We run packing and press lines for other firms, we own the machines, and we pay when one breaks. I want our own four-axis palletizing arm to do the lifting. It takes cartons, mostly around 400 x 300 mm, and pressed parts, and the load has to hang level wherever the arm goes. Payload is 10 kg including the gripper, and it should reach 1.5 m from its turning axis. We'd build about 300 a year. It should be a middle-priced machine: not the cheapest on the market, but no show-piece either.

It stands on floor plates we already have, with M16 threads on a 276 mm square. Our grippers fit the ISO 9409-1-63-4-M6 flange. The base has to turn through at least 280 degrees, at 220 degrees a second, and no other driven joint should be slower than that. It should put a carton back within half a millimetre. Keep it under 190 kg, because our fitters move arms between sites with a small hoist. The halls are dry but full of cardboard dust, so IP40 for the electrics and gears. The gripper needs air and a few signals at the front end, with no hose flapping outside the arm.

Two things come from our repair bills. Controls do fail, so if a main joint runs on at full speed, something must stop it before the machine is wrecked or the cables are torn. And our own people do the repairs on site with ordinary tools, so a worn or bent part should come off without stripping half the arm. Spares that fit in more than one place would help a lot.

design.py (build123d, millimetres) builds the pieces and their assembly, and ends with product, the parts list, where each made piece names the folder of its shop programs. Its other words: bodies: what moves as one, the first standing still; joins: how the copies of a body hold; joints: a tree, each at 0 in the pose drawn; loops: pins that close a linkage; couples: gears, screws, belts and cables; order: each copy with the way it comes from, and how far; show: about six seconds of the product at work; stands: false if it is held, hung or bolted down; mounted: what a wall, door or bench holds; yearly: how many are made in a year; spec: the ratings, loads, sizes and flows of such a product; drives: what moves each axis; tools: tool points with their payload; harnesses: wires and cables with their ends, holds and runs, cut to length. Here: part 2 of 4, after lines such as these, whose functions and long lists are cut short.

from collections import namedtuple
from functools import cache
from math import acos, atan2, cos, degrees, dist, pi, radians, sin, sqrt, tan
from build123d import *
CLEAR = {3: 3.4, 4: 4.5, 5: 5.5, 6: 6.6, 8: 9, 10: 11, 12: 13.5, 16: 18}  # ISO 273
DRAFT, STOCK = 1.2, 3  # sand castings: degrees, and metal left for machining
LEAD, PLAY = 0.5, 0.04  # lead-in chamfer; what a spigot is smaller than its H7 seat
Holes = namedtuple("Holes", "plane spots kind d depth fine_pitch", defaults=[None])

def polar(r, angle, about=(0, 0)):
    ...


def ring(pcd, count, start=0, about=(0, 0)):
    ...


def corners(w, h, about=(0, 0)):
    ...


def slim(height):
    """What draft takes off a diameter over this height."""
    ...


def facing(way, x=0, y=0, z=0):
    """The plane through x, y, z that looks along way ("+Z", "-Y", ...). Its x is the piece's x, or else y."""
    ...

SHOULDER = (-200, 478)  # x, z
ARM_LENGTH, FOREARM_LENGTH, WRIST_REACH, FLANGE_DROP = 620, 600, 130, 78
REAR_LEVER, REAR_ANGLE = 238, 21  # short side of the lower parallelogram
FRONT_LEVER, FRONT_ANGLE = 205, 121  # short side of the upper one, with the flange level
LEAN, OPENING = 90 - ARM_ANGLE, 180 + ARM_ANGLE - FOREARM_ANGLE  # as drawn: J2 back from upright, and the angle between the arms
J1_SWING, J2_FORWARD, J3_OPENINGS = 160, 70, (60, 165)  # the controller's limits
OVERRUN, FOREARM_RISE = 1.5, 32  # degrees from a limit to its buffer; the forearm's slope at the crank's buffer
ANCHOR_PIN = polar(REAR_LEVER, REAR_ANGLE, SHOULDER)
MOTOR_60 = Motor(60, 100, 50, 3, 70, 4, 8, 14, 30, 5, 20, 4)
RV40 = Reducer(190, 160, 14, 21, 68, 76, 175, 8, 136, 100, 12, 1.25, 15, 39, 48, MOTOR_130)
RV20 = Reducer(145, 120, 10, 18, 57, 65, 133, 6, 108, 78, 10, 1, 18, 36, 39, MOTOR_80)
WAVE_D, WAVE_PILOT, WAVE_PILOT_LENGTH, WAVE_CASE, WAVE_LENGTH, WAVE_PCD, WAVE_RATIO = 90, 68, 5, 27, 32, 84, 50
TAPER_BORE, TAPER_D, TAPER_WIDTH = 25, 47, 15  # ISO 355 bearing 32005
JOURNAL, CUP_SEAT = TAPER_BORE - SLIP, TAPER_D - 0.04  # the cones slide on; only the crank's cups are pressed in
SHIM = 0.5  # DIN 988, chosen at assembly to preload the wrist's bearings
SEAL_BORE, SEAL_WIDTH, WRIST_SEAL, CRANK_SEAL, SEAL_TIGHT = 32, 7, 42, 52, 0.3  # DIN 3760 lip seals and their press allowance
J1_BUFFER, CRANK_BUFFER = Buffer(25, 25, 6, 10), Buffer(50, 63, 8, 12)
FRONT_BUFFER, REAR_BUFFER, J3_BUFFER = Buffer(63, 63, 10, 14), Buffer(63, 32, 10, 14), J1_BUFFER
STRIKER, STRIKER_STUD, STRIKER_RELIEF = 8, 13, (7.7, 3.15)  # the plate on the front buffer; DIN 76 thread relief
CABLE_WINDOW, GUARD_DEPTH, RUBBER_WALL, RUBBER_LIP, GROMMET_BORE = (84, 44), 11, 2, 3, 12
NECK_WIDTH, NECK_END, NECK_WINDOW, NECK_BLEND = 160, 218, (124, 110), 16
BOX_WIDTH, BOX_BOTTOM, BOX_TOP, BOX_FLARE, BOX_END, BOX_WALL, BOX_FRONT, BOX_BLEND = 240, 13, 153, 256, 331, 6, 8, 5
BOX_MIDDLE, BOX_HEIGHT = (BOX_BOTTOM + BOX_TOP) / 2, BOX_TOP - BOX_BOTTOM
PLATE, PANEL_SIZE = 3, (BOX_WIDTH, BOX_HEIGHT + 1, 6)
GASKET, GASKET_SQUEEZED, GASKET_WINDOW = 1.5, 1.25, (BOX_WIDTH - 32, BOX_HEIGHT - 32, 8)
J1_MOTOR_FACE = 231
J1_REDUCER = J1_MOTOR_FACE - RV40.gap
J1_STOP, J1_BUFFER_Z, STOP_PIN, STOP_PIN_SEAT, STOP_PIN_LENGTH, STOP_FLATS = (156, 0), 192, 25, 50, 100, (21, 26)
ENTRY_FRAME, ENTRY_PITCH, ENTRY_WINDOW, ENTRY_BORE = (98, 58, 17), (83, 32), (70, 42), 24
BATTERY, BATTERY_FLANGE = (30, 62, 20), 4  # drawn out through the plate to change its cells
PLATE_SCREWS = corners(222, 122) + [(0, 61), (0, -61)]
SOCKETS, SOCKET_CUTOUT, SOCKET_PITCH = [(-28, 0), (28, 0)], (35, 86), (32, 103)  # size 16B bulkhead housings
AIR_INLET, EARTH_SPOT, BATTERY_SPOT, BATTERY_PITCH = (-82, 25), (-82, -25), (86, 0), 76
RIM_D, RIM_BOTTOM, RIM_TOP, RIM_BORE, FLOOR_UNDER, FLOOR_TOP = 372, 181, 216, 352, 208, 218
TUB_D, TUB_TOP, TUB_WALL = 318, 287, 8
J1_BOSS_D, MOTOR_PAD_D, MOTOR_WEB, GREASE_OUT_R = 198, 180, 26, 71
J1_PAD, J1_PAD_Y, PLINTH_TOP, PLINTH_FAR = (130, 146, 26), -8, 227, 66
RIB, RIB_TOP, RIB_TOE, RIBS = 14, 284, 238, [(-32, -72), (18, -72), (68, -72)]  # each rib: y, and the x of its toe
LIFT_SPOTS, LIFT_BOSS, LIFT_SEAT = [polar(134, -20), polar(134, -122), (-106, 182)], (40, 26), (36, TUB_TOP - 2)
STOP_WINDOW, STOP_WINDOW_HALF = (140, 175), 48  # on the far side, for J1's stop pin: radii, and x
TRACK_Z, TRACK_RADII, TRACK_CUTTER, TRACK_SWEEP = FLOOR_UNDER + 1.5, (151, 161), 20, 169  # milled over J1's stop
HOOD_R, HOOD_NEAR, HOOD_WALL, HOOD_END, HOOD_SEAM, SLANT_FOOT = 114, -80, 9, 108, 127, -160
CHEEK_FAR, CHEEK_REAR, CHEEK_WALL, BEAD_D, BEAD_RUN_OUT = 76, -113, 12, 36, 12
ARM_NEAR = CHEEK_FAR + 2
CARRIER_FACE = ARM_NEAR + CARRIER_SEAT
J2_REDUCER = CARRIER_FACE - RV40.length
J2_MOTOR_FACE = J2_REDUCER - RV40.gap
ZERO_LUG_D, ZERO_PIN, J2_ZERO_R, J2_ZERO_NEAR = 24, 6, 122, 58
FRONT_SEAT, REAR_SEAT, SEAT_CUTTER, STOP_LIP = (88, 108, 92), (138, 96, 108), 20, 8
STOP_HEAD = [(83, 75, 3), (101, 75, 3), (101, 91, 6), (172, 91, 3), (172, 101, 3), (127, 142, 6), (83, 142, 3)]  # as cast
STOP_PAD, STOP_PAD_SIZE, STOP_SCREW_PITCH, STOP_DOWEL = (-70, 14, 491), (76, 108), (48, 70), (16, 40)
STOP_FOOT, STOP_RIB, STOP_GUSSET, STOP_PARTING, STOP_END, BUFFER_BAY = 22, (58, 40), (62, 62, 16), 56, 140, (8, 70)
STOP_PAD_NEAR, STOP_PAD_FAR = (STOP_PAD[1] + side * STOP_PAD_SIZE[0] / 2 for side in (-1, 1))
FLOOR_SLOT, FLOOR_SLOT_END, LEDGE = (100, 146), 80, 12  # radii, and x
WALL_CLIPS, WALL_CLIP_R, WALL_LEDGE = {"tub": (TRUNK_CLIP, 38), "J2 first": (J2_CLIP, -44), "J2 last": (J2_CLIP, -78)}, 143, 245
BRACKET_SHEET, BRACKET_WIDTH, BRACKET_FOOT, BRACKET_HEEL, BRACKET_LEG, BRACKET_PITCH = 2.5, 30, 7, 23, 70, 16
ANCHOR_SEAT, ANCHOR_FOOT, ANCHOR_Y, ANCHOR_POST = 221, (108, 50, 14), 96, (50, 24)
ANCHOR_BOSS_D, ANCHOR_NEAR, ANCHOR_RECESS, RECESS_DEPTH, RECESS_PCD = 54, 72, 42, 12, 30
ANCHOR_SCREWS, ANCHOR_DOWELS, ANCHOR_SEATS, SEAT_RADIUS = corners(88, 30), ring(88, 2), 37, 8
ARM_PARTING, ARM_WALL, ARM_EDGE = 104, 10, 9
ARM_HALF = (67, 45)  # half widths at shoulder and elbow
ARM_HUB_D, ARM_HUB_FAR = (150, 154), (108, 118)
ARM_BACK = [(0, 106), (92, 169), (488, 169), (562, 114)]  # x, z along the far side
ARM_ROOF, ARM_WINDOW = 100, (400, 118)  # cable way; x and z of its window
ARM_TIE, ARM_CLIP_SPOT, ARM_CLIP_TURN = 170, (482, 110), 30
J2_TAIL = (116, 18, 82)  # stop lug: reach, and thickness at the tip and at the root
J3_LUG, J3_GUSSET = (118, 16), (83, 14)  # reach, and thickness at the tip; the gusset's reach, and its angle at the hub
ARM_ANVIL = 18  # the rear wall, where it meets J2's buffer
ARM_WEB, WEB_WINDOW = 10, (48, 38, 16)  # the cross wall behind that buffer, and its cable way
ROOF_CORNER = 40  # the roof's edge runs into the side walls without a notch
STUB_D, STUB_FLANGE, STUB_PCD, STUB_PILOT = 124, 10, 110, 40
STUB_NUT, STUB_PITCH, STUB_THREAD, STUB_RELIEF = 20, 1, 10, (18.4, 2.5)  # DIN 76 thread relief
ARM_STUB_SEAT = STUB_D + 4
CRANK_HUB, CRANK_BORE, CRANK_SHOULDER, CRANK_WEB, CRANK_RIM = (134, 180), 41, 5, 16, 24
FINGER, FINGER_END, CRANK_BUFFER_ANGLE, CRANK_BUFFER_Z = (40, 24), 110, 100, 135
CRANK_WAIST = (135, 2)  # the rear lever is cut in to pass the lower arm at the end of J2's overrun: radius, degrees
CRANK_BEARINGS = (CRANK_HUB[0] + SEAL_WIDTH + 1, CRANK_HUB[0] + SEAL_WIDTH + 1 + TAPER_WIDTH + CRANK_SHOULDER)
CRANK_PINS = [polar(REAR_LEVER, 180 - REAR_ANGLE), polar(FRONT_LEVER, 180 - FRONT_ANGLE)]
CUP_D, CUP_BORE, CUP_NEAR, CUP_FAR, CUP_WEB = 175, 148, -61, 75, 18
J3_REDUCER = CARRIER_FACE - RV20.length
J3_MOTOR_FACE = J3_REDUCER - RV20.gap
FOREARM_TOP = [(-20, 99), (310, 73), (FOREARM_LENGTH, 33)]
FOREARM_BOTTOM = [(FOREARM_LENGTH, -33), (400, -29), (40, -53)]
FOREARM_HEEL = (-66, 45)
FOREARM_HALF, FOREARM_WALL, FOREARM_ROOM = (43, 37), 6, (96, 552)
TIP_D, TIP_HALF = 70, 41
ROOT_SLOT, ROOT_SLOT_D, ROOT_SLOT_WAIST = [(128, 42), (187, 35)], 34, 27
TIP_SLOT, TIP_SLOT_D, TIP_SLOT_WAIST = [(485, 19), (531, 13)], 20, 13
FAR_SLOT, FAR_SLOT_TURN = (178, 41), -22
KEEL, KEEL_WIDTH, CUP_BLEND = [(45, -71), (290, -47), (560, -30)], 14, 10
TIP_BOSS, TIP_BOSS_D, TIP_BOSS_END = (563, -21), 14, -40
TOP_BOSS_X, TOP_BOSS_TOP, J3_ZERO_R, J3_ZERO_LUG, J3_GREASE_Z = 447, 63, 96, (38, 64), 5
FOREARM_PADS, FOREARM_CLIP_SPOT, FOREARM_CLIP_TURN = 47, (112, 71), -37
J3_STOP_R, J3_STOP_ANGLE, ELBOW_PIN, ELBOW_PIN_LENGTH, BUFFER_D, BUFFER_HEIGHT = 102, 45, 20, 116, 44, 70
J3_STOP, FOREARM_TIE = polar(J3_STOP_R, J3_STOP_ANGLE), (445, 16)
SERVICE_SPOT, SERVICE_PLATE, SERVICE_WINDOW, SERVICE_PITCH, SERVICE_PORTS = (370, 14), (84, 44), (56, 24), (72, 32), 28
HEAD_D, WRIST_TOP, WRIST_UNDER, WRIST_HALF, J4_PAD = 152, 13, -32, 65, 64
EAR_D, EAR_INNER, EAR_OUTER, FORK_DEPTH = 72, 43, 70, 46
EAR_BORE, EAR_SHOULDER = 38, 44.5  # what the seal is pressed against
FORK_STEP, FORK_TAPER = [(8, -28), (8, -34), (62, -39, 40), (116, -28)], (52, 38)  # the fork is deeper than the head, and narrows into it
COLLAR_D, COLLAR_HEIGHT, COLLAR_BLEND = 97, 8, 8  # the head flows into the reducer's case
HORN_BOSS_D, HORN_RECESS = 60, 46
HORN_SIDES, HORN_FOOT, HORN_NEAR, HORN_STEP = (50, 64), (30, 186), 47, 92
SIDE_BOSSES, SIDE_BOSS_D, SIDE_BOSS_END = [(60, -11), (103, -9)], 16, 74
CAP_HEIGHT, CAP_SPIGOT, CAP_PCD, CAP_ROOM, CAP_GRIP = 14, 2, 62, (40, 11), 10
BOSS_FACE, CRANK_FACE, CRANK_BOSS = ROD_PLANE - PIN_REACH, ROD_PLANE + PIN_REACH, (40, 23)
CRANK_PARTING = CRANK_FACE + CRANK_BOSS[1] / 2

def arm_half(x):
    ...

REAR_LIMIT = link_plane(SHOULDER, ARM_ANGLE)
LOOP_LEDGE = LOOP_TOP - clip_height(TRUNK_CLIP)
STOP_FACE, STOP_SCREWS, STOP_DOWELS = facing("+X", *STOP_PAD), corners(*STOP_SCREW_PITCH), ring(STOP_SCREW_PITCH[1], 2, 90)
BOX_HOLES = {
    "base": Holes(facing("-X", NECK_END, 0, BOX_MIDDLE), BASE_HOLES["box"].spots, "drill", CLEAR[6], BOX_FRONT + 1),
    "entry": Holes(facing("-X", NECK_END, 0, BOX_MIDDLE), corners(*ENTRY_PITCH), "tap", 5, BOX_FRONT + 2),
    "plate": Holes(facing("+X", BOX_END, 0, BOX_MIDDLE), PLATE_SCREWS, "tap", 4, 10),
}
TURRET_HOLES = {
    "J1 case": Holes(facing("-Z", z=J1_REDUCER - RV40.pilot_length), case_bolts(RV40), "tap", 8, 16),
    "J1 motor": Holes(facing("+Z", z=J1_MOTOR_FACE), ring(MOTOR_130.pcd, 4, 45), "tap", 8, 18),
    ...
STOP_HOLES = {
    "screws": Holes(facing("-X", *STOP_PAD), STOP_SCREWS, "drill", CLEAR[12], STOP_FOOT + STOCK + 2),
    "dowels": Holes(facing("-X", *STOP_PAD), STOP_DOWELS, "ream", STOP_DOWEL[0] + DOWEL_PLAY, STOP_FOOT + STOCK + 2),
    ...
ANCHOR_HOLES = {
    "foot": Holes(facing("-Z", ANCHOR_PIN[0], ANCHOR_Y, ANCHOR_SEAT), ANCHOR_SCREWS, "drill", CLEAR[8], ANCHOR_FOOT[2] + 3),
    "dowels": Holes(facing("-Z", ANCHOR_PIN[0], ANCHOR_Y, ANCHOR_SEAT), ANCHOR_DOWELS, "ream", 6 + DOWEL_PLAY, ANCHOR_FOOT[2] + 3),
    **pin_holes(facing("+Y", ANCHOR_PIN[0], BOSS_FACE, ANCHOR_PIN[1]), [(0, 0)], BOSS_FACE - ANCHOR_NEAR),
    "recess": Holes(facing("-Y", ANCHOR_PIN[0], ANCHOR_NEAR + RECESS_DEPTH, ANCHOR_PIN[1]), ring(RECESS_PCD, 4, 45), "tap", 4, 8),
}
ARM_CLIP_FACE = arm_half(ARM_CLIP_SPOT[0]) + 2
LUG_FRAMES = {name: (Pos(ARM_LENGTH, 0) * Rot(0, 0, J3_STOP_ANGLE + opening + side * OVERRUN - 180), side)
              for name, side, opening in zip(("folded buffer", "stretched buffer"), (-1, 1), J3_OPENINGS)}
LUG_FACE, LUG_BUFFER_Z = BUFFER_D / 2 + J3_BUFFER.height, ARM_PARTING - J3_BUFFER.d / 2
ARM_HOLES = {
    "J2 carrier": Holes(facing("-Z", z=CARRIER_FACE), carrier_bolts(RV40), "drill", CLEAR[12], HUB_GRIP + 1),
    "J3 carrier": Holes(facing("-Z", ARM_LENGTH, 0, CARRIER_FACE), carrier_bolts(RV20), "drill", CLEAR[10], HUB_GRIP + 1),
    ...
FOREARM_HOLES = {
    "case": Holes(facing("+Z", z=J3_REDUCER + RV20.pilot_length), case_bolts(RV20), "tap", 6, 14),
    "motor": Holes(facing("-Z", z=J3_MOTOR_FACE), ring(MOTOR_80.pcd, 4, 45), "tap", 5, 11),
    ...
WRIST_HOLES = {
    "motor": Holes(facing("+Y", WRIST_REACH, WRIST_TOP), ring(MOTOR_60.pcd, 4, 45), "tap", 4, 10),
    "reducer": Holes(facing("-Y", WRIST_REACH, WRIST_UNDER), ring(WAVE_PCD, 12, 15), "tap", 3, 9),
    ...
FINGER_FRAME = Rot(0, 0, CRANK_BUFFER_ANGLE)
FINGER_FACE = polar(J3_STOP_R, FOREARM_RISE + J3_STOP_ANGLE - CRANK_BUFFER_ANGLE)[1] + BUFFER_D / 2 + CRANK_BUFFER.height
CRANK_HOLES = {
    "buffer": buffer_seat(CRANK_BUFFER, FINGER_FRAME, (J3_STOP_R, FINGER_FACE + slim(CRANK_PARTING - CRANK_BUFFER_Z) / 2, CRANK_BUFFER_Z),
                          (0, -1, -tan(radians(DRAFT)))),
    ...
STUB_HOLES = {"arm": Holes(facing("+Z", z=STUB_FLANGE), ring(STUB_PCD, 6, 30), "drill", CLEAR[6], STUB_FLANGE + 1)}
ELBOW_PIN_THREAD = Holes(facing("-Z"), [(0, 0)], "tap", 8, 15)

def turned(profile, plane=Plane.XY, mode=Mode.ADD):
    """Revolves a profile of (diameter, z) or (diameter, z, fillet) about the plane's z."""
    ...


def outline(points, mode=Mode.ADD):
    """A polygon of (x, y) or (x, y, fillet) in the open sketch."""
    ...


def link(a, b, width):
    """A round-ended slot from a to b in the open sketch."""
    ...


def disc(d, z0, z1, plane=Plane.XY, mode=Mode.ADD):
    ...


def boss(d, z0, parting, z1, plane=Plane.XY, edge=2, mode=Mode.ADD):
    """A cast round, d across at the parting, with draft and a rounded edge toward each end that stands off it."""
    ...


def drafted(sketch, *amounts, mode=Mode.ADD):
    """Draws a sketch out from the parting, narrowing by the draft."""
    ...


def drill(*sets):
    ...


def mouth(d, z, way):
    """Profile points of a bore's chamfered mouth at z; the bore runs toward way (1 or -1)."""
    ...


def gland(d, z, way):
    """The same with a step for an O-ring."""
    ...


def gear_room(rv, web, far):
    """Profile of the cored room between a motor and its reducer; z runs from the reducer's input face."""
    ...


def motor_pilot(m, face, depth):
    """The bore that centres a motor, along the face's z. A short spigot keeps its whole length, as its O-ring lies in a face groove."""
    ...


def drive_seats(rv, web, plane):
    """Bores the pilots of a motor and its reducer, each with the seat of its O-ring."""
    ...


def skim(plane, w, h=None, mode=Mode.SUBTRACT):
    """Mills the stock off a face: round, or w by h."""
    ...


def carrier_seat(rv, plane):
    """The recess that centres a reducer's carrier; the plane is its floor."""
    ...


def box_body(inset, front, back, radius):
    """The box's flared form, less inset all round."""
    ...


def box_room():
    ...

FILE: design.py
@cache
def box_casting():
    with BuildPart() as box:
        add(box_body(0, NECK_END - STOCK, BOX_END + STOCK, 6))
        fillet(box.edges().filter_by_position(Axis.X, BOX_FLARE - 1, BOX_FLARE + 1), BOX_BLEND)
        add(box_room(), mode=Mode.SUBTRACT)
        with BuildSketch(facing("+X", NECK_END + BOX_FRONT, 0, BOX_MIDDLE)) as window:
            RectangleRounded(*ENTRY_WINDOW, 6)
        drafted(window.sketch, -BOX_FRONT - STOCK, mode=Mode.SUBTRACT)
    return box.part


def make_connector_box():
    with BuildPart() as box:
        add(box_casting())
        for holes in BOX_HOLES.values():
            skim(holes.plane, BOX_WIDTH + 10, BOX_HEIGHT + 10)
            drill(holes)
    return box.part


def round_holes(spots, d):
    with Locations(*spots):
        Circle(d / 2, mode=Mode.SUBTRACT)


SOCKET_SCREWS = [spot for middle in SOCKETS for spot in corners(*SOCKET_PITCH, middle)]
BATTERY_SCREWS = [(BATTERY_SPOT[0], s * BATTERY_PITCH / 2) for s in (1, -1)]
PLATE_HOLES = {
    "sockets": Holes(facing("+Z", z=PLATE), SOCKET_SCREWS + BATTERY_SCREWS, "tap", 3, PLATE + 2),
}


def make_connector_plate():
    with BuildPart() as plate:
        with BuildSketch():
            RectangleRounded(*PANEL_SIZE)
            with Locations(*SOCKETS):
                RectangleRounded(*SOCKET_CUTOUT, 2, mode=Mode.SUBTRACT)
            with Locations(BATTERY_SPOT):
                RectangleRounded(BATTERY[0] + 1, BATTERY[1] + 1, 2, mode=Mode.SUBTRACT)
            round_holes(PLATE_SCREWS, CLEAR[4])
            round_holes([AIR_INLET], 12.5)
            round_holes([EARTH_SPOT], CLEAR[6])
        extrude(amount=PLATE)
        drill(*PLATE_HOLES.values())
    return plate.part


def make_box_gasket():
    with BuildPart() as gasket:
        with BuildSketch():
            RectangleRounded(*PANEL_SIZE)
            RectangleRounded(*GASKET_WINDOW, mode=Mode.SUBTRACT)
            round_holes(PLATE_SCREWS, CLEAR[4])
        extrude(amount=GASKET)
    return gasket.part


# ---------------------------------------------------------------- turret
J1_PLANE = facing("-Z", z=J1_REDUCER)
J2_AXIS = facing("+Y", SHOULDER[0], 0, SHOULDER[1])
SLANT_BASE = (SLANT_FOOT, RIM_TOP)
SLANT_ANGLE = degrees(atan2(RIM_TOP - SHOULDER[1], SLANT_FOOT - SHOULDER[0]) - acos(HOOD_R / dist(SHOULDER, SLANT_BASE)))


def slant_x(z, inset=0):
    """Where the cheek's sloping front is at height z."""
    return SLANT_FOOT - (z - RIM_TOP) * tan(radians(SLANT_ANGLE)) - inset / cos(radians(SLANT_ANGLE))


def cheek_outline(inset=0, foot=RIM_TOP - 4, rear=CHEEK_REAR):
    """The cheek seen along the shoulder's axis: a round head on a leg that leans forward."""
    with BuildSketch() as cheek:
        with Locations(SHOULDER):
            Circle(HOOD_R - inset)
        outline([polar(HOOD_R - inset, SLANT_ANGLE, SHOULDER), (slant_x(foot, inset), foot), (rear - inset, foot),
                 (rear - inset, SHOULDER[1]), SHOULDER])
    return cheek.sketch


def zero_lug(plane, radius, angle, z0, z1):
    """A lug for the pin that finds an axis's zero."""
    with BuildSketch(plane.offset(z0)) as lug:
        link(polar(radius - ZERO_LUG_D / 2, angle), polar(radius, angle), ZERO_LUG_D)
    drafted(lug.sketch, z1 - z0)


@cache
def cheek():
    with BuildPart() as part:
        with BuildSketch(Plane.XZ) as side:
            add(cheek_outline())
        drafted(side.sketch, -HOOD_NEAR, 1 - CHEEK_FAR)
        boss(2 * HOOD_R - 4, CHEEK_FAR - 1, CHEEK_FAR - 1, CHEEK_FAR + STOCK, J2_AXIS, 1)
        with BuildSketch(Plane.XZ) as seam:
            with Locations(polar(HOOD_R - 3, HOOD_SEAM, SHOULDER)):
                Circle(4)
        drafted(seam.sketch, -HOOD_NEAR, 1 - CHEEK_FAR)
        with BuildSketch(Plane.XZ.offset(-HOOD_NEAR)) as bay:  # leaves the hood standing over the motor
            add(cheek_outline(HOOD_WALL, TUB_TOP, 0))
            outline([SHOULDER, polar(2 * HOOD_R, HOOD_END, SHOULDER), (0, SHOULDER[1] + 2 * HOOD_R), (0, SHOULDER[1])])
            outline([(-TUB_D / 2 + 24, RIM_BOTTOM), (0, RIM_BOTTOM), (0, SHOULDER[1]), (-TUB_D / 2 + 24, SHOULDER[1])])
        drafted(bay.sketch, HOOD_NEAR - J2_MOTOR_FACE - 1, mode=Mode.SUBTRACT)
        boss(MOTOR_PAD_D, J2_MOTOR_FACE - STOCK, J2_MOTOR_FACE + 1, J2_MOTOR_FACE + 1, J2_AXIS, 1)
        top = polar(HOOD_R - 14, SLANT_ANGLE, SHOULDER)
        down = Plane((top[0], 0, top[1]), x_dir=(0, 1, 0), z_dir=(-sin(radians(SLANT_ANGLE)), 0, cos(radians(SLANT_ANGLE))))
        run = sqrt(dist(SHOULDER, SLANT_BASE) ** 2 - HOOD_R**2) + 2
        turned([(0, -6), (BEAD_D - 12, -6), (BEAD_D, BEAD_RUN_OUT, 40), (BEAD_D, run), (0, run)], down)  # bead along the parting
    return part.part


def stop_pad():
    """The seat of J2's stop block, on the back of the cheek."""
    with BuildSketch(Plane.XZ) as pad:
        with Locations((STOP_PAD[0] + STOCK + 0.5, STOP_PAD[2])):
            RectangleRounded(54, STOP_PAD_SIZE[1] + 2, 3, align=(Align.MAX, Align.CENTER))
    drafted(pad.sketch, -STOP_PAD_NEAR, -STOP_PAD_FAR)


def stop_bay():
    """The tub's far wall steps out round the window through which J1's stop pin is seen and changed."""
    half, reach = STOP_WINDOW_HALF + TUB_WALL, STOP_WINDOW[1] + TUB_WALL
    with BuildSketch(Plane.XY.offset(FLOOR_UNDER)) as bay:
        Circle(reach)
        outline([(-half - slim(reach) / 2, 0), (half + slim(reach) / 2, 0), (half, reach + 1), (-half, reach + 1)], Mode.INTERSECT)
        fillet(bay.vertices().group_by(Axis.Y)[-1], 14)
    extrude(bay.sketch, TUB_TOP - FLOOR_UNDER)


def ledge(spot, root, width, top, thick):
    """Leaves a shelf standing in a cored room, from the wall at radius root to the spot."""
    with BuildSketch(Plane.XY.offset(top)) as shelf:
        link(spot, polar(root, degrees(atan2(spot[1], spot[0]))), width)
    extrude(shelf.sketch, -thick, mode=Mode.SUBTRACT)


@cache
def turret_skin():
    with BuildPart() as turret:
        turned([(0, RIM_BOTTOM - STOCK), (RIM_D, RIM_BOTTOM - STOCK), (RIM_D, RIM_TOP - 1, 5), (TUB_D, RIM_TOP + 2, 6),
                (TUB_D, TUB_TOP, 2), (0, TUB_TOP)])
        with BuildSketch(Plane.XZ) as corner:  # the tub's square corner, where the harness rises
            outline([(-TUB_D / 2 - 2, FLOOR_UNDER), (-12, FLOOR_UNDER), (-12, TUB_TOP + 3), (-TUB_D / 2 - 2, TUB_TOP + 3)])
        drafted(corner.sketch, 1 - TUB_D / 2)
        (x, y), wall = LIFT_SPOTS[2], TUB_D / 2 - TUB_WALL
        with BuildSketch(facing("+Y", x, wall, LIFT_SEAT[1] + STOCK - LIFT_BOSS[1] / 2 - 1)) as ear:  # clear of the arm
            RectangleRounded(LIFT_BOSS[0] + 6, LIFT_BOSS[1] + 2, 4)
        drafted(ear.sketch, y + LIFT_BOSS[0] / 2 - wall)
        add(cheek())
        stop_pad()
        stop_bay()
    return turret.part


@cache
def turret_rooms():
    """The tub, the underside with J1's gear room, J2's gear room, and the pocket in the cheek."""
    inner, low = TUB_D / 2 - TUB_WALL, J1_REDUCER - RV40.pilot_length - STOCK
    with BuildPart() as tub:
        with BuildSketch(Plane.XY.offset(FLOOR_TOP)):
            Circle(inner)
            outline([(0, 0), (0, inner - 1), (1 - inner, inner - 1, 8), (1 - inner, 0)])
        extrude(amount=TUB_TOP + 4 - FLOOR_TOP)
        fillet(tub.edges().group_by(Axis.Z)[0], 4)
        add(cheek(), mode=Mode.SUBTRACT)
        with BuildSketch(Plane.XY.offset(FLOOR_TOP)):  # a plinth and three ribs tie the cheek to J1's boss
            Circle(J1_BOSS_D / 2 - 1)
            outline([(0, HOOD_NEAR + 2), (0, CHEEK_FAR), (-inner, CHEEK_FAR), (-inner, HOOD_NEAR + 2)])
            with Locations((0, PLINTH_FAR)):
                Rectangle(TUB_D, TUB_D, align=(Align.CENTER, Align.MIN), mode=Mode.SUBTRACT)
        extrude(amount=PLINTH_TOP - FLOOR_TOP, mode=Mode.SUBTRACT)
        for y, toe in RIBS:
            with BuildSketch(Plane.XZ.offset(-y)):
                outline([(CHEEK_REAR - 4, FLOOR_TOP), (toe, FLOOR_TOP), (toe, RIB_TOE, 10), (CHEEK_REAR - 4, RIB_TOP)])
            extrude(amount=RIB / 2, both=True, mode=Mode.SUBTRACT)
        with BuildSketch(facing("+Z", 0, J1_PAD_Y, FLOOR_TOP)):
            RectangleRounded(*J1_PAD)
        extrude(amount=J1_MOTOR_FACE + STOCK - FLOOR_TOP, mode=Mode.SUBTRACT)
        with BuildSketch(facing("+Z", ANCHOR_PIN[0], ANCHOR_Y, FLOOR_TOP)):
            RectangleRounded(*ANCHOR_FOOT[:2], 4)
        extrude(amount=ANCHOR_SEAT + STOCK - FLOOR_TOP, mode=Mode.SUBTRACT)
        with BuildSketch(Plane.XY.offset(FLOOR_UNDER - 8)) as slot:  # at the rear, where the floor carries nothing
            Circle(FLOOR_SLOT[1])
            Circle(FLOOR_SLOT[0], mode=Mode.SUBTRACT)
            with Locations((FLOOR_SLOT_END, 0)):
                Rectangle(TUB_D, TUB_D, align=(Align.MIN, Align.CENTER), mode=Mode.INTERSECT)
            fillet(slot.vertices().group_by(Axis.X)[0], 6)
        extrude(amount=FLOOR_TOP - FLOOR_UNDER + 8)
        with BuildSketch(Plane.XY.offset(FLOOR_UNDER - 8)) as window:
            Circle(STOP_WINDOW[1])
            Circle(STOP_WINDOW[0], mode=Mode.SUBTRACT)
            Rectangle(2 * STOP_WINDOW_HALF, TUB_D, align=(Align.CENTER, Align.MIN), mode=Mode.INTERSECT)
            fillet(window.vertices(), 6)
        extrude(amount=TUB_TOP - FLOOR_UNDER + 12)
        for spot in TURRET_HOLES["wall clips"].spots:
            ledge(spot, inner, LEDGE + 2, WALL_LEDGE, LEDGE)
        for spot in LIFT_SPOTS[:2]:
            ledge(spot, inner, LIFT_BOSS[0], LIFT_SEAT[1] + 2, LIFT_BOSS[1])
    with BuildPart() as under:
        turned([(J1_BOSS_D - 2, low), (J1_BOSS_D, FLOOR_UNDER, 8), (RIM_BORE, FLOOR_UNDER, 4), (RIM_BORE + 2, low)])
        with BuildSketch(Plane.XY.offset(RIM_BOTTOM + 2)):  # J1's stop lug; each flank meets a buffer squarely
            flank = [Vector(x, STOP_FLATS[0] / 2 + J1_BUFFER.height).rotate(Axis.Z, J1_SWING + OVERRUN)
                     for x in (J1_STOP[0] - J1_BUFFER.d / 2 - 2, RIM_D / 2)]
            outline([(p.X, s * p.Y, 2) for s in (1, -1) for p in flank[::s]])
        extrude(amount=FLOOR_UNDER - RIM_BOTTOM, mode=Mode.SUBTRACT)
        for spot in TURRET_HOLES["loop clips"].spots:
            ledge(spot, RV40.d / 2, LEDGE, LOOP_LEDGE, LEDGE)
    with BuildPart() as j1_room:
        turned(gear_room(RV40, MOTOR_WEB, RV40.pilot_length + 10), J1_PLANE)
    with BuildPart() as j2_room:
        turned(gear_room(RV40, MOTOR_WEB, CHEEK_FAR + STOCK - J2_REDUCER), J2_AXIS.offset(J2_REDUCER))
    with BuildPart() as pocket:
        with BuildSketch(Plane.XZ.offset(-CHEEK_FAR - STOCK)) as mouth_of:
            add(cheek_outline(CHEEK_WALL + 2, FLOOR_TOP + CHEEK_WALL))
            with Locations(SHOULDER):
                Circle(HOOD_R - 4, mode=Mode.SUBTRACT)
            fillet(mouth_of.vertices(), 7)
        drafted(mouth_of.sketch, CHEEK_FAR + STOCK - J2_MOTOR_FACE - CHEEK_WALL)
    return tub.part, under.part, j1_room.part, j2_room.part, pocket.part


@cache
def turret_casting():
    with BuildPart() as turret:
        add(turret_skin())
        disc(J1_BOSS_D + 10, J1_REDUCER - RV40.pilot_length - STOCK, RIM_BOTTOM)
        zero_lug(J2_AXIS, J2_ZERO_R, -90, J2_ZERO_NEAR, CHEEK_FAR + STOCK)
        for room in turret_rooms():
            add(room, mode=Mode.SUBTRACT)
    return turret.part


def make_turret():
    with BuildPart() as turret:
        add(turret_casting())
        skim(TURRET_HOLES["J1 case"].plane, J1_BOSS_D + 2)
        turned([(RIM_BORE - 4, RIM_BOTTOM), (RIM_D + 2, RIM_BOTTOM), (RIM_D + 2, RIM_BOTTOM - 5), (RIM_BORE - 4, RIM_BOTTOM - 5)],
               mode=Mode.SUBTRACT)
        skim(facing("+Z", 0, J1_PAD_Y, J1_MOTOR_FACE), J1_PAD[0] + 2, J1_PAD[1] + 2)
        skim(TURRET_HOLES["J2 motor"].plane, MOTOR_PAD_D + 2)
        skim(TURRET_HOLES["anchor"].plane, ANCHOR_FOOT[0] + 2, ANCHOR_FOOT[1] + 2)
        skim(STOP_FACE, STOP_PAD_SIZE[0] + 4, STOP_PAD_SIZE[1] + 4)
        skim(REAR_LIMIT.offset(CHEEK_FAR), 2 * (J2_ZERO_R + ZERO_LUG_D))
        with BuildSketch(REAR_LIMIT.offset(STOP_PAD_FAR)):  # the cheek's rim is cut back under the front buffer
            with Locations(BUFFER_BAY):
                Rectangle(HOOD_R, 50, align=Align.MIN)
        extrude(amount=CHEEK_FAR - STOP_PAD_FAR, mode=Mode.SUBTRACT)
        with BuildSketch(Plane.XY.offset(TRACK_Z)):  # the track that sweeps over J1's stop
            for radius in TRACK_RADII:
                with BuildLine(mode=Mode.PRIVATE):
                    path = CenterArc((0, 0), radius, -TRACK_SWEEP, 2 * TRACK_SWEEP)
                SlotArc(path, TRACK_CUTTER)
        extrude(amount=-STOCK, mode=Mode.SUBTRACT)
        disc(RV40.d + 2, J2_REDUCER + RV40.pilot_length, CHEEK_FAR, J2_AXIS, Mode.SUBTRACT)
        drive_seats(RV40, MOTOR_WEB, J1_PLANE)
        drive_seats(RV40, MOTOR_WEB, J2_AXIS.offset(J2_REDUCER))
        drill(*TURRET_HOLES.values())
    return turret.part


@cache
def stop_block_casting():
    (x, _, z), half, (rib, rib_width) = STOP_PAD, STOP_PAD_SIZE[1] / 2, STOP_RIB
    with BuildPart() as block:
        with BuildSketch(Plane.XZ.offset(-STOP_PARTING)) as foot:
            back = x + STOP_FOOT + STOCK + 0.5
            edge = [(x - STOCK - 1, half, 3), (back, half, 3), (back, rib_width / 2, 3), (x + rib, rib_width / 2, 6)]
            outline([(along, z + s * up, radius) for s in (1, -1) for along, up, radius in edge[::s]])
        drafted(foot.sketch, STOP_PARTING - STOP_PAD_NEAR)
        with BuildSketch(REAR_LIMIT.offset(STOP_PARTING)) as head:
            outline(STOP_HEAD)
        drafted(head.sketch, STOP_END - STOP_PARTING)
        with BuildSketch(Plane.XZ.offset(-STOP_PARTING)) as gusset:
            with Locations((x - STOCK - 1, z + half)):
                RectangleRounded(*STOP_GUSSET[:2], 3, align=(Align.MIN, Align.MAX))
        drafted(gusset.sketch, -STOP_GUSSET[2])
    return block.part


FRONT_SEAT_END, REAR_SEAT_END = (seat[2] - (b.d + 1) / 2 for seat, b in ((FRONT_SEAT, FRONT_BUFFER), (REAR_SEAT, REAR_BUFFER)))


def make_stop_block():
    """Carries J2's buffers and leads their blow into the cheek. At full speed and load the rear one stops the arm short of the rod
    anchor, the front one within 11 degrees. The block comes off before the J1 motor is lifted out."""
    with BuildPart() as block:
        add(stop_block_casting())
        with BuildSketch(STOP_HOLES["screws"].plane):
            Rectangle(STOP_PAD_SIZE[0] + 4, STOP_PAD_SIZE[1] + 2)
        extrude(amount=2 * STOCK, mode=Mode.SUBTRACT)
        with BuildSketch(REAR_LIMIT.offset(FRONT_SEAT_END)):
            with Locations(FRONT_SEAT[:2]):
                Rectangle(SEAT_CUTTER, 2 * FRONT_BUFFER.d, align=(Align.MAX, Align.CENTER))
        extrude(amount=STOP_END, mode=Mode.SUBTRACT)
        with BuildSketch(REAR_LIMIT.offset(REAR_SEAT_END)):
            with Locations((FRONT_SEAT[0] + STOP_LIP, REAR_SEAT[1])):
                RectangleRounded(2 * REAR_BUFFER.d, REAR_BUFFER.d, SEAT_CUTTER / 2, align=(Align.MIN, Align.MAX))
        extrude(amount=STOP_END, mode=Mode.SUBTRACT)
        drill(*STOP_HOLES.values())
    return block.part


def striker_profile():
    d, (neck, width) = FRONT_BUFFER.thread, STRIKER_RELIEF
    return [*bar(d, -STRIKER_STUD, 0, 1)[:3], (d, -width), (neck, -width), (neck, 0), *bar(FRONT_BUFFER.d, 0, STRIKER)[1:]]


def make_striker():
    """Spreads the blow of the arm's tail over the whole of J2's front buffer."""
    with BuildPart() as striker:
        turned(striker_profile())
    return striker.part


ANCHOR_AXIS = facing("+Y", ANCHOR_PIN[0], 0, ANCHOR_PIN[1])


@cache
def anchor_casting():
    x, top, (length, width, height), half = ANCHOR_PIN[0], ANCHOR_PIN[1], ANCHOR_FOOT, ANCHOR_POST[0] / 2
    with BuildPart() as anchor:
        with BuildSketch(Plane.XZ.offset(-ANCHOR_Y)) as post:
            outline([(x - half - 3, ANCHOR_SEAT), (x + half + 3, ANCHOR_SEAT), (x + half, top), (x - half, top)])
        drafted(post.sketch, ANCHOR_POST[1] / 2, -ANCHOR_POST[1] / 2)
        fillet([e for e in anchor.edges() if e.length > 100 and abs(e.center().Y - ANCHOR_Y) > 1], 4)
        with BuildSketch(Plane.XZ.offset(-ANCHOR_Y)) as foot:
            with Locations((x, ANCHOR_SEAT - STOCK)):
                RectangleRounded(length, height + STOCK + 2, 2, align=(Align.CENTER, Align.MIN))
        drafted(foot.sketch, width / 2, -width / 2)
        boss(ANCHOR_BOSS_D, ANCHOR_NEAR, ANCHOR_Y, BOSS_FACE + STOCK, ANCHOR_AXIS)
        boss(ANCHOR_RECESS, ANCHOR_NEAR, ANCHOR_NEAR, ANCHOR_NEAR + RECESS_DEPTH, ANCHOR_AXIS, 3, Mode.SUBTRACT)
    return anchor.part


def make_rod_anchor():
    with BuildPart() as anchor:
        add(anchor_casting())
        skim(ANCHOR_AXIS.offset(BOSS_FACE), ANCHOR_BOSS_D + 2)
        skim(ANCHOR_HOLES["foot"].plane, ANCHOR_FOOT[0] + 2, ANCHOR_FOOT[1] + 2)
        with BuildSketch(facing("-Y", ANCHOR_PIN[0], ANCHOR_Y, ANCHOR_SEAT + ANCHOR_FOOT[2] + SEAT_RADIUS)):
            for side in (1, -1):
                link((side * ANCHOR_SEATS, 0), (side * ANCHOR_FOOT[0], 0), 2 * SEAT_RADIUS)
        extrude(amount=ANCHOR_FOOT[1], both=True, mode=Mode.SUBTRACT)
        drill(*ANCHOR_HOLES.values())
    return anchor.part


BRACKET_TIES = [(BRACKET_LEG - 28, 0), (BRACKET_LEG - 6, 0)]


@cache
def make_cable_bracket():
    """An angle: its foot lies on z = 0 with the screws at x = 0, and the harness is tied to its leg."""
    t = BRACKET_SHEET
    with BuildPart() as bracket:
        with BuildSketch(Plane.XZ):
            outline([(-BRACKET_FOOT, 0), (BRACKET_HEEL, 0, 2 * t), (BRACKET_HEEL, BRACKET_LEG), (BRACKET_HEEL - t, BRACKET_LEG),
                     (BRACKET_HEEL - t, t, t), (-BRACKET_FOOT, t)])
        extrude(amount=BRACKET_WIDTH / 2, both=True)
        with GridLocations(0, BRACKET_PITCH, 1, 2):
            Hole(CLEAR[5] / 2)
        with BuildSketch(Plane.YZ.offset(BRACKET_HEEL)):
            with Locations(*[(y, z) for z, y in BRACKET_TIES]):
                SlotOverall(12, 4)
        extrude(amount=-t, mode=Mode.SUBTRACT)
    return bracket.part


# ---------------------------------------------------------------- lower arm
J3_AXIS = facing("+Z", ARM_LENGTH)
ARM_TAPER = (ARM_HALF[0] - ARM_HALF[1]) / ARM_LENGTH
ARM_WINDOW_FACE = Plane((ARM_WINDOW[0], arm_half(ARM_WINDOW[0]) - slim(ARM_WINDOW[1] - ARM_PARTING) / 2, ARM_WINDOW[1]),
                        x_dir=(1, -ARM_TAPER, 0), z_dir=(ARM_TAPER, 1, tan(radians(DRAFT))))


def arm_beam(inset, back, edge):
    """The tapered box between the hubs, less inset all round, under a back of (x, z)."""
    x0, x1, near = back[0][0], back[-1][0], ARM_NEAR + 1 + inset
    with BuildPart() as beam:
        with BuildSketch(Plane.XY.offset(ARM_PARTING)) as plan:
            outline([(x, s * (arm_half(x) - inset)) for x, s in ((x0 - 9, -1), (x1 + 9, -1), (x1 + 9, 1), (x0 - 9, 1))])
        drafted(plan.sketch, 100, -40)
        with BuildSketch(Plane.XZ) as side:
            outline([(x0, near), (x1, near), back[-1], *[(*p, 30) for p in back[-2:0:-1]], back[0]])
        extrude(side.sketch, ARM_HUB_D[0], both=True, mode=Mode.INTERSECT)
        fillet([e for e in beam.edges() if abs(e.center().Y) > 20 and x0 + 1 < e.center().X < x1 - 1
                and abs(e.center().Z - ARM_PARTING) > 1], edge)
    return beam.part

def stop_tail(x, turn, face, side, sizes, *amounts):
    """A lug on the hub at x. Turned back by turn, it reaches along x; it meets its buffer at y = face, and lies on that side."""
    reach, tip, root = sizes
    with BuildSketch(Plane((x, 0, ARM_PARTING), x_dir=polar(1, turn))) as tail:
        outline([(30, face), (reach, face, 3), (reach, face + side * tip, 10), (30, face + side * root)])
    drafted(tail.sketch, ARM_NEAR + 1 - ARM_PARTING, *amounts)


def buffer_lug(frame, side):
    """Carries a J3 buffer. Its back runs into the hub's rim, and a gusset beside the buffer takes the pull."""
    (reach, tip), (knee, angle), rim = J3_LUG, J3_GUSSET, ARM_HUB_D[1] / 2 - 1
    with BuildSketch(Plane(frame).offset(ARM_PARTING)) as lug:
        outline([(0, 0), polar(rim, side * angle), (knee, side * LUG_FACE, 7), (reach, side * LUG_FACE, 3),
                 (reach, side * (LUG_FACE + tip), 12), (knee, side * rim, 40), (0, side * rim)])
    drafted(lug.sketch, ARM_NEAR + 1 - ARM_PARTING)


@cache
def arm_hubs():
    with BuildPart() as hubs:
        for axis, d, far in zip((Plane.XY, J3_AXIS), ARM_HUB_D, (ARM_HUB_FAR[0], ARM_HUB_FAR[1] + STOCK)):
            boss(d, ARM_NEAR - STOCK, ARM_PARTING, far, axis)
        stop_tail(0, 90 + LEAN + J2_FORWARD + OVERRUN, FRONT_BUFFER.height + STRIKER - FRONT_SEAT[0], 1, J2_TAIL,
                  ARM_HUB_FAR[0] - ARM_PARTING)
        for frame, side in LUG_FRAMES.values():
            buffer_lug(frame, side)
    return hubs.part


@cache
def arm_skin():
    with BuildPart() as arm:
        add(arm_beam(0, [(ARM_BACK[0][0] + 14, ARM_BACK[0][1] + 10), *ARM_BACK[1:]], ARM_EDGE))
        add(arm_hubs())
        # pad of the upper clip
        turned([(0, -8), (44, -8), (40, 2), (0, 3)], facing("+Y", ARM_CLIP_SPOT[0] - 4, ARM_CLIP_FACE, ARM_PARTING))
    return arm.part


@cache
def arm_room():
    """The cable way: open over the shoulder hub, and out through a window in the rear wall."""
    roof = [(ARM_BACK[1][0], ARM_BACK[1][1] - ARM_WALL), (ARM_BACK[2][0] - 3, ARM_BACK[2][1] - ARM_WALL),
            (ARM_LENGTH - ARM_HUB_D[1] / 2 - 4, 122)]
    with BuildPart() as room:
        add(arm_beam(ARM_WALL, roof, 5))
        with BuildSketch(Plane.XY.offset(ARM_HUB_FAR[0] - 6)):
            ends = [(0, 8), (ARM_ROOF + 12, ROOF_CORNER)]
            outline([(x, s * (arm_half(x) - ARM_WALL - 3), corner) for s in (-1, 1) for x, corner in ends[::s]])
        extrude(amount=80)
        add(arm_hubs(), mode=Mode.SUBTRACT)
        with BuildSketch(Plane.XY.offset(ARM_NEAR)):  # the wall swells where it meets J2's rear buffer
            x, half = REAR_SEAT[0], REAR_BUFFER.d / 2
            outline([(x + along, arm_half(x + along) - wall)
                     for along, wall in ((-3 * half, 0), (-half, ARM_ANVIL), (half, ARM_ANVIL), (3 * half, 0))])
        extrude(amount=ARM_BACK[1][1] - ARM_NEAR, mode=Mode.SUBTRACT)
        with BuildSketch(facing("+X", REAR_SEAT[0], 0, roof[0][1])):  # a cross wall keeps the box's open end square
            Rectangle(ARM_HUB_D[0], ARM_HUB_D[0])
            RectangleRounded(*WEB_WINDOW, align=(Align.CENTER, Align.MAX), mode=Mode.SUBTRACT)
        extrude(amount=ARM_WEB / 2, both=True, mode=Mode.SUBTRACT)
        with BuildSketch(ARM_WINDOW_FACE):
            SlotOverall(*CABLE_WINDOW)
        extrude(amount=ARM_WALL + 5, both=True)
    return room.part


def make_lower_arm():
    with BuildPart() as arm:
        add(arm_skin())
        add(arm_room(), mode=Mode.SUBTRACT)
        for rv, x, d in zip((RV40, RV20), (0, ARM_LENGTH), ARM_HUB_D):
            skim(facing("-Z", x, 0, ARM_NEAR), d + 2)
            carrier_seat(rv, facing("-Z", x, 0, CARRIER_FACE))
        far = ARM_HUB_FAR[1]
        disc(ARM_STUB_SEAT, far, far + 20, J3_AXIS, Mode.SUBTRACT)
        turned([(0, far), *mouth(STUB_PILOT, far, -1), (STUB_PILOT, far - 6), (0, far - 6)], J3_AXIS, Mode.SUBTRACT)
        skim(ARM_HOLES["upper clip"].plane, 70)
        drill(*ARM_HOLES.values())
    return arm.part


def stub_profile(journal=JOURNAL):
    seat, end = CRANK_BEARINGS[0] - ARM_HUB_FAR[1], CRANK_BEARINGS[1] + TAPER_WIDTH - 1 - ARM_HUB_FAR[1]
    pilot, (neck, width) = STUB_PILOT - PLAY, STUB_RELIEF
    return [(0, -5), (pilot - 1, -5), (pilot, -4.5), (pilot, 0), (STUB_D - 1, 0), (STUB_D, 0.5), (STUB_D, STUB_FLANGE - 0.5),
            (STUB_D - 1, STUB_FLANGE),
            (SEAL_BORE, STUB_FLANGE), (SEAL_BORE, seat - 1), (SEAL_BORE - 1, seat), (journal, seat), (journal, end - 0.5),
            (journal - 1, end),
            (neck, end), (neck, end + width), (STUB_NUT, end + width), *bar(STUB_NUT, 0, end + width + STUB_THREAD, STUB_PITCH)[3:]]


def make_crank_stub():
    with BuildPart() as stub:
        turned(stub_profile())
        drill(*STUB_HOLES.values())
    return stub.part


FINGER_PLANE = Plane(FINGER_FRAME * Pos(J3_STOP_R, FINGER_FACE + FINGER[1] / 2, CRANK_PARTING))
FINGER_SPOT = (FINGER_PLANE.origin.X, FINGER_PLANE.origin.Y)


@cache
def crank_casting():
    """The long, soft buffer on its finger stops the forearm before the upper parallelogram lies flat, within what the rod eyes bear."""
    with BuildPart() as crank:
        with BuildSketch(Plane.XY.offset(CRANK_PARTING)) as frame:
            (rear, front), a, b = CRANK_PINS, 180 - REAR_ANGLE, 180 - FRONT_ANGLE
            outline([polar(26, b + 90), polar(26, b - 90), polar(14, b - 90, front), polar(14, b + 90, front)])
            link(rear, front, CRANK_RIM)
            face = [(FINGER_FRAME * Pos(x, FINGER_FACE)).position for x in (J3_STOP_R + EAR_D / 2, J3_STOP_R - EAR_D / 2)]
            outline([polar(26, a - 90), polar(26, a + 90), (*polar(CRANK_WAIST[0], a + CRANK_WAIST[1]), 120), polar(14, a + 90, rear),
                     rear, *[(p.X, p.Y) for p in face]])
            fillet([v for window in frame.face().inner_wires() for v in window.vertices()], 3)
        drafted(frame.sketch, CRANK_WEB / 2, -CRANK_WEB / 2)
        with BuildSketch(FINGER_PLANE) as finger:
            RectangleRounded(*FINGER, 4)
        drafted(finger.sketch, FINGER_END - CRANK_PARTING, CRANK_WEB / 2)
        boss(EAR_D + 1, CRANK_HUB[0] - STOCK, CRANK_PARTING, CRANK_HUB[1] + STOCK)
        for pin in CRANK_PINS:
            boss(CRANK_BOSS[0], CRANK_FACE - STOCK, CRANK_PARTING, CRANK_FACE + CRANK_BOSS[1] + STOCK, facing("+Z", *pin))
    return crank.part


def make_bell_crank():
    near, far = CRANK_HUB
    with BuildPart() as crank:
        add(crank_casting())
        skim(facing("-Z", z=near), EAR_D + 4)
        skim(facing("+Z", z=far), EAR_D + 4)
        for pin in CRANK_PINS:
            skim(facing("-Z", *pin, CRANK_FACE), CRANK_BOSS[0] + 2)
            skim(facing("+Z", *pin, CRANK_FACE + CRANK_BOSS[1]), CRANK_BOSS[0] + 2)
        low, high = CRANK_BEARINGS[0] + TAPER_WIDTH, CRANK_BEARINGS[1]
        turned([(0, near), *mouth(CRANK_SEAL, near, 1), (CRANK_SEAL, near + SEAL_WIDTH), *mouth(CUP_SEAT, near + SEAL_WIDTH, 1),
                (CUP_SEAT, low), (CRANK_BORE, low), (CRANK_BORE, high), (CUP_SEAT, high), *mouth(CUP_SEAT, far, -1)[::-1], (0, far)],
               mode=Mode.SUBTRACT)
        drill(*CRANK_HOLES.values())
    return crank.part


# ---------------------------------------------------------------- forearm
def forearm_half(x):
    return FOREARM_HALF[0] + (FOREARM_HALF[1] - FOREARM_HALF[0]) * x / FOREARM_LENGTH


def forearm_side(spot, side, turn=0):
    """The plane of the far (1) or near (-1) wall's outside at a spot."""
    taper, (x, y) = (FOREARM_HALF[0] - FOREARM_HALF[1]) / FOREARM_LENGTH, polar(1, turn)
    return Plane((*spot, side * forearm_half(spot[0])), x_dir=(x, y, -side * taper * x), z_dir=(taper, 0, side))


def forearm_beam(inset, top_edge, bottom_edge):
    """The arched box from the cup to the tip, less inset all round."""
    top, bottom = [(x, y - inset) for x, y in FOREARM_TOP], [(x, y + inset) for x, y in FOREARM_BOTTOM]
    with BuildPart() as beam:
        with BuildSketch() as side:
            with BuildLine():
                back = ThreePointArc(*top)
                Line(top[-1], bottom[0])
                belly = ThreePointArc(*bottom)
                Line(bottom[-1], FOREARM_HEEL)
                heel = TangentArc(top[0], FOREARM_HEEL, tangent=-(back % 0))
            make_face()
        drafted(side.sketch, FOREARM_HALF[0] + 5, -FOREARM_HALF[0] - 5)
        with BuildSketch(Plane.XZ) as plan:
            outline([(x, s * (forearm_half(x) - inset))
                     for x, s in ((-CUP_D, -1), (FOREARM_LENGTH + 1, -1), (FOREARM_LENGTH + 1, 1), (-CUP_D, 1))])
        extrude(plan.sketch, CUP_D, both=True, mode=Mode.INTERSECT)
        for lines, radius in (((back, heel), top_edge), ((belly,), bottom_edge)):
            outer = [e for e in beam.edges() if abs((e @ 0.5).Z) > FOREARM_HALF[1] - inset - 1]
            fillet([e for e in outer if any(line.distance_to(((e @ 0.5).X, (e @ 0.5).Y, 0)) < 2 for line in lines)], radius)
    return beam.part


def cup_blend():
    """The fillet between the cup and the beam's near side."""
    side, foot = -forearm_half(CUP_D / 2) - 1, CUP_D + 2 * CUP_BLEND
    with BuildPart() as blend:
        turned([(0, 0), (foot + 4, 0), (foot, side), (CUP_D - 3, side - 0.3, CUP_BLEND), (CUP_D - 4, side - CUP_BLEND - 2),
                (0, side - CUP_BLEND - 2)])
        with BuildSketch() as beam:
            outline([(0, 0), (40, -47), (foot, -40), (foot, 84), (0, 86)])
        drafted(beam.sketch, CUP_NEAR, mode=Mode.INTERSECT)
    return blend.part


@cache
def forearm_skin():
    with BuildPart() as forearm:
        add(forearm_beam(0, 13, 6))
        boss(CUP_D, CUP_NEAR, 0, CUP_FAR + STOCK, edge=4)
        boss(TIP_D, -TIP_HALF - STOCK, 0, TIP_HALF + STOCK, facing("+Z", FOREARM_LENGTH))
        turned([(0, -8), (34, -8), (28, 0, 2), (0, 0.4)], facing("-Y", 0, -CUP_D / 2 - 2.6))  # grease boss
        turned([(0, 45), (34, 45), (26, TOP_BOSS_TOP, 4), (0, TOP_BOSS_TOP + 0.4)], facing("+Y", TOP_BOSS_X))
        boss(TIP_BOSS_D, TIP_BOSS_END, -30, -30, facing("+Z", *TIP_BOSS), 1)
        with BuildSketch() as keel:
            with BuildLine():
                ThreePointArc(*KEEL)
                Polyline(KEEL[-1], (KEEL[0][0], 0), KEEL[0])
            make_face()
        drafted(keel.sketch, KEEL_WIDTH / 2, -KEEL_WIDTH / 2)
        add(cup_blend())
        boss(BUFFER_D + 2, 0, 0, CUP_FAR + STOCK, facing("+Z", *J3_STOP))
        boss(24, 30, 30, FOREARM_PADS, facing("+Z", *FOREARM_CLIP_SPOT), 1)
        with BuildSketch(facing("+Z", *SERVICE_SPOT, FOREARM_HALF[1])) as pad:
            RectangleRounded(*SERVICE_PLATE, 5)
        drafted(pad.sketch, FOREARM_PADS + STOCK - FOREARM_HALF[1])
    return forearm.part


@cache
def forearm_room():
    """The hollow of the beam, with the cable slots through which its core is held."""
    with BuildPart() as room:
        add(forearm_beam(FOREARM_WALL, 8, 4))
        with BuildSketch() as span:
            outline([(0, -CUP_D), (FOREARM_ROOM[1], -CUP_D), (FOREARM_ROOM[1], CUP_D), (0, CUP_D)])
            Circle(FOREARM_ROOM[0] + 2, mode=Mode.SUBTRACT)
            outline([(0, 0), (FOREARM_ROOM[0], 0), (FOREARM_ROOM[0], CUP_D), (0, CUP_D)], Mode.SUBTRACT)
        extrude(span.sketch, CUP_D, both=True, mode=Mode.INTERSECT)
        with BuildSketch(Plane.XY.offset(-25)) as near:
            link(*ROOT_SLOT, ROOT_SLOT_WAIST)
            link(*TIP_SLOT, TIP_SLOT_WAIST)
            with Locations(*ROOT_SLOT):
                Circle(ROOT_SLOT_D / 2)
            with Locations(TIP_SLOT[1]):
                Circle(TIP_SLOT_D / 2)
        drafted(near.sketch, -40)
        with BuildSketch(Plane.XY.offset(25)) as far:
            with Locations(FAR_SLOT):
                SlotOverall(*[size + slim(forearm_half(FAR_SLOT[0]) - 25) / 2 for size in CABLE_WINDOW], rotation=FAR_SLOT_TURN)
            with Locations(SERVICE_SPOT):
                RectangleRounded(*SERVICE_WINDOW, 8)
        drafted(far.sketch, 45)
    return room.part


@cache
def forearm_casting():
    """Without the hollow of the beam."""
    floor = J3_MOTOR_FACE + 1
    with BuildPart() as forearm:
        add(forearm_skin())
        zero_lug(Plane.XY, J3_ZERO_R, -90, *J3_ZERO_LUG)
        turned([(0, CUP_NEAR), (CUP_BORE, CUP_NEAR), (CUP_BORE - 3, floor, 4), (118, floor), (116, floor - 1 - STOCK),
                (0, floor - 1 - STOCK)], mode=Mode.SUBTRACT)
        turned(gear_room(RV20, CUP_WEB, CUP_FAR + STOCK - J3_REDUCER), Plane.XY.offset(J3_REDUCER), Mode.SUBTRACT)
    return forearm.part


def make_forearm():
    with BuildPart() as forearm:
        add(forearm_casting())
        add(forearm_room(), mode=Mode.SUBTRACT)
        skim(facing("+Z", z=CUP_FAR), 2 * J3_STOP_R + BUFFER_D + 4)
        skim(FOREARM_HOLES["motor"].plane, 120)
        skim(FOREARM_HOLES["service"].plane, SERVICE_PLATE[0] + 2, SERVICE_PLATE[1] + 2)
        disc(RV20.d + 2, J3_REDUCER + RV20.pilot_length, CUP_FAR, mode=Mode.SUBTRACT)
        drive_seats(RV20, CUP_WEB, Plane.XY.offset(J3_REDUCER))
        skim(facing("+Z", FOREARM_LENGTH, 0, TIP_HALF), TIP_D + 2)
        skim(facing("-Z", FOREARM_LENGTH, 0, -TIP_HALF), TIP_D + 2)
        turned([(0, -TIP_HALF), *mouth(TAPER_BORE, -TIP_HALF, 1), *mouth(TAPER_BORE, TIP_HALF, -1)[::-1], (0, TIP_HALF)],
               facing("+Z", FOREARM_LENGTH), Mode.SUBTRACT)
        drill(*FOREARM_HOLES.values())
    return forearm.part


def make_elbow_stop_pin():
    """Its sleeve meets the lower arm's two lugs near the root, and the crank's buffer near the tip. With the screw behind it out and
    the forearm 20 degrees below level, it slides out past the crank."""
    with BuildPart() as pin:
        turned(bar(ELBOW_PIN, 0, ELBOW_PIN_LENGTH, 1))
        drill(ELBOW_PIN_THREAD)
    return pin.part


def make_service_plate():
    with BuildPart() as plate:
        with BuildSketch():
            RectangleRounded(*SERVICE_PLATE, 5)
            round_holes(corners(*SERVICE_PITCH), CLEAR[4])
            round_holes(ring(SERVICE_PORTS, 2), 12.5)
        extrude(amount=PLATE)
    return plate.part


# ---------------------------------------------------------------- wrist
J4_AXIS = facing("+Y", WRIST_REACH)
HORN_AXIS = facing("+Z", *CRANK_PINS[1])


@cache
def wrist_body():
    """Head and fork, parted at y = 0."""
    with BuildPart() as ears:
        with BuildSketch(facing("+Y")) as span:
            Rectangle(2 * EAR_D, 2 * (EAR_OUTER + STOCK))
        drafted(span.sketch, EAR_D, -EAR_D)
        Cylinder(EAR_D / 2, 3 * EAR_OUTER, mode=Mode.INTERSECT)
    with BuildPart() as step:
        with BuildSketch(facing("+Y")) as span:
            edge = [(0, WRIST_HALF), (FORK_TAPER[0], WRIST_HALF), (FORK_STEP[-1][0], FORK_TAPER[1])]
            outline([(x, s * z) for s in (1, -1) for x, z in edge[::s]])
        drafted(span.sketch, -EAR_D)
        with BuildSketch() as side:
            outline(FORK_STEP)
        extrude(side.sketch, EAR_OUTER, both=True, mode=Mode.INTERSECT)
    with BuildPart() as body:
        with BuildSketch(facing("+Y")) as plan:
            Rectangle(WRIST_REACH, 2 * WRIST_HALF, align=(Align.MIN, Align.CENTER))
            with Locations((WRIST_REACH, 0)):
                Circle(HEAD_D / 2)
            fillet([v for v in plan.vertices() if 1 < v.X < WRIST_REACH], 60)
        drafted(plan.sketch, WRIST_TOP - 1, WRIST_UNDER + 1)
        add(ears.part)
        add(step.part)
        with BuildSketch(J4_AXIS) as pad:
            RectangleRounded(J4_PAD, J4_PAD, 6)
        drafted(pad.sketch, WRIST_TOP + STOCK)
        lip, foot = WRIST_UNDER - COLLAR_HEIGHT, COLLAR_D + 3 * COLLAR_BLEND
        turned([(0, lip), (COLLAR_D - 1, lip), (COLLAR_D, WRIST_UNDER + 1, COLLAR_BLEND), (foot, WRIST_UNDER + 1.5), (0, 0)], J4_AXIS)
        for spot in SIDE_BOSSES:
            turned([(0, -WRIST_HALF + 8), (SIDE_BOSS_D, -WRIST_HALF + 8), (SIDE_BOSS_D, -SIDE_BOSS_END + 0.2, 2),
                    (0, -SIDE_BOSS_END)], facing("+Z", *spot))
    return body.part


@cache
def wrist_horn():
    pin = CRANK_PINS[1]
    with BuildPart() as horn:
        with BuildSketch(Plane.XY.offset(HORN_SIDES[0])):
            outline([(HORN_FOOT[0], 0), (HORN_FOOT[1], 0), (HORN_FOOT[1], WRIST_TOP), polar(HORN_BOSS_D / 2 - 2, 20, pin),
                     polar(HORN_BOSS_D / 2 - 2, 165, pin)])
        extrude(amount=HORN_SIDES[1] - HORN_SIDES[0])
        with BuildSketch(facing("+Y")) as plan:
            Rectangle(WRIST_REACH, HEAD_D - 2, align=(Align.MIN, Align.CENTER))
            with Locations((WRIST_REACH, 0)):
                Circle(HEAD_D / 2 - 1)
        extrude(plan.sketch, FRONT_LEVER, mode=Mode.INTERSECT)
        turned([(0, HORN_NEAR), (HORN_BOSS_D, HORN_NEAR, 2), (HORN_BOSS_D, HORN_STEP, 3), (CRANK_BOSS[0] + 4, HORN_STEP, 3),
                (CRANK_BOSS[0] + 4, BOSS_FACE + STOCK), (0, BOSS_FACE + STOCK)], HORN_AXIS)
    return horn.part


@cache
def wrist_rooms():
    """The gap of the fork, and the bore for J4's drive."""
    with BuildPart() as gap:
        with BuildSketch(facing("+Y")):
            RectangleRounded(2 * FORK_DEPTH, 2 * EAR_INNER, 4)
        extrude(amount=EAR_D / 2 + 4, both=True)
    with BuildPart() as bore:
        disc(MOTOR_60.pilot - 2 * STOCK, WRIST_UNDER - COLLAR_HEIGHT, WRIST_TOP + STOCK, J4_AXIS)
    return gap.part, bore.part


@cache
def wrist_casting():
    with BuildPart() as wrist:
        add(wrist_body())
        add(wrist_horn())
        add(wrist_rooms(), mode=Mode.SUBTRACT)
    return wrist.part


def make_wrist():
    with BuildPart() as wrist:
        add(wrist_casting())
        for name, d in (("motor", MOTOR_60.pcd + 18), ("far cap", EAR_D + 2), ("near cap", EAR_D + 2)):
            skim(WRIST_HOLES[name].plane, d)
        skim(HORN_AXIS.offset(BOSS_FACE), HORN_BOSS_D)
        disc(HORN_RECESS, HORN_NEAR, HORN_NEAR + RECESS_DEPTH, HORN_AXIS, Mode.SUBTRACT)
        step = WRIST_UNDER + WAVE_PILOT_LENGTH + 1
        motor_pilot(MOTOR_60, facing("-Y", WRIST_REACH, WRIST_TOP), WRIST_TOP - step)
        disc(WAVE_D + 1, WRIST_UNDER - COLLAR_HEIGHT - 1, WRIST_UNDER, J4_AXIS, Mode.SUBTRACT)
        turned([(0, step), (WAVE_PILOT, step), *gland(WAVE_PILOT, WRIST_UNDER, 1)[::-1], (0, WRIST_UNDER)], J4_AXIS, Mode.SUBTRACT)
        seal_end = EAR_SHOULDER + SEAL_WIDTH
        for ear in "+Z", "-Z":  # each cup slides in its H7 bore, so that the shim behind it sets the preload
            turned([(0, 0), (EAR_BORE, 0), (EAR_BORE, EAR_SHOULDER), (WRIST_SEAL, EAR_SHOULDER), *mouth(WRIST_SEAL, seal_end, -1)[::-1],
                    (TAPER_D, seal_end), *mouth(TAPER_D, EAR_OUTER, -1)[::-1], (0, EAR_OUTER)], facing(ear), Mode.SUBTRACT)
        drill(*WRIST_HOLES.values())
    return wrist.part


SHAFT_HALF, SHAFT_GROOVE = EAR_OUTER - CAP_SPIGOT - 1, (22, 9)
SLEEVE_BORE, SLEEVE_LENGTH = TAPER_BORE + PLAY, EAR_OUTER - CAP_SPIGOT - SHIM - TAPER_WIDTH - TIP_HALF


def bar(d, z0, z1, edge=LEAD, bore=0):
    """Profile of a plain round with chamfered ends."""
    return [(bore, z0), (d - 2 * edge, z0), (d, z0 + edge), (d, z1 - edge), (d - 2 * edge, z1), (bore, z1)]


def make_wrist_shaft():
    with BuildPart() as shaft:
        turned(bar(JOURNAL, -SHAFT_HALF, SHAFT_HALF, 1))
        turned(bar(TAPER_BORE + 2, -SHAFT_GROOVE[1] / 2, SHAFT_GROOVE[1] / 2, bore=SHAFT_GROOVE[0]), mode=Mode.SUBTRACT)
    return shaft.part


@cache
def make_seal_sleeve():
    with BuildPart() as sleeve:
        turned([*mouth(SLEEVE_BORE, 0, 1)[::-1], *bar(SEAL_BORE, 0, SLEEVE_LENGTH)[1:-1], *mouth(SLEEVE_BORE, SLEEVE_LENGTH, -1)])
    return sleeve.part
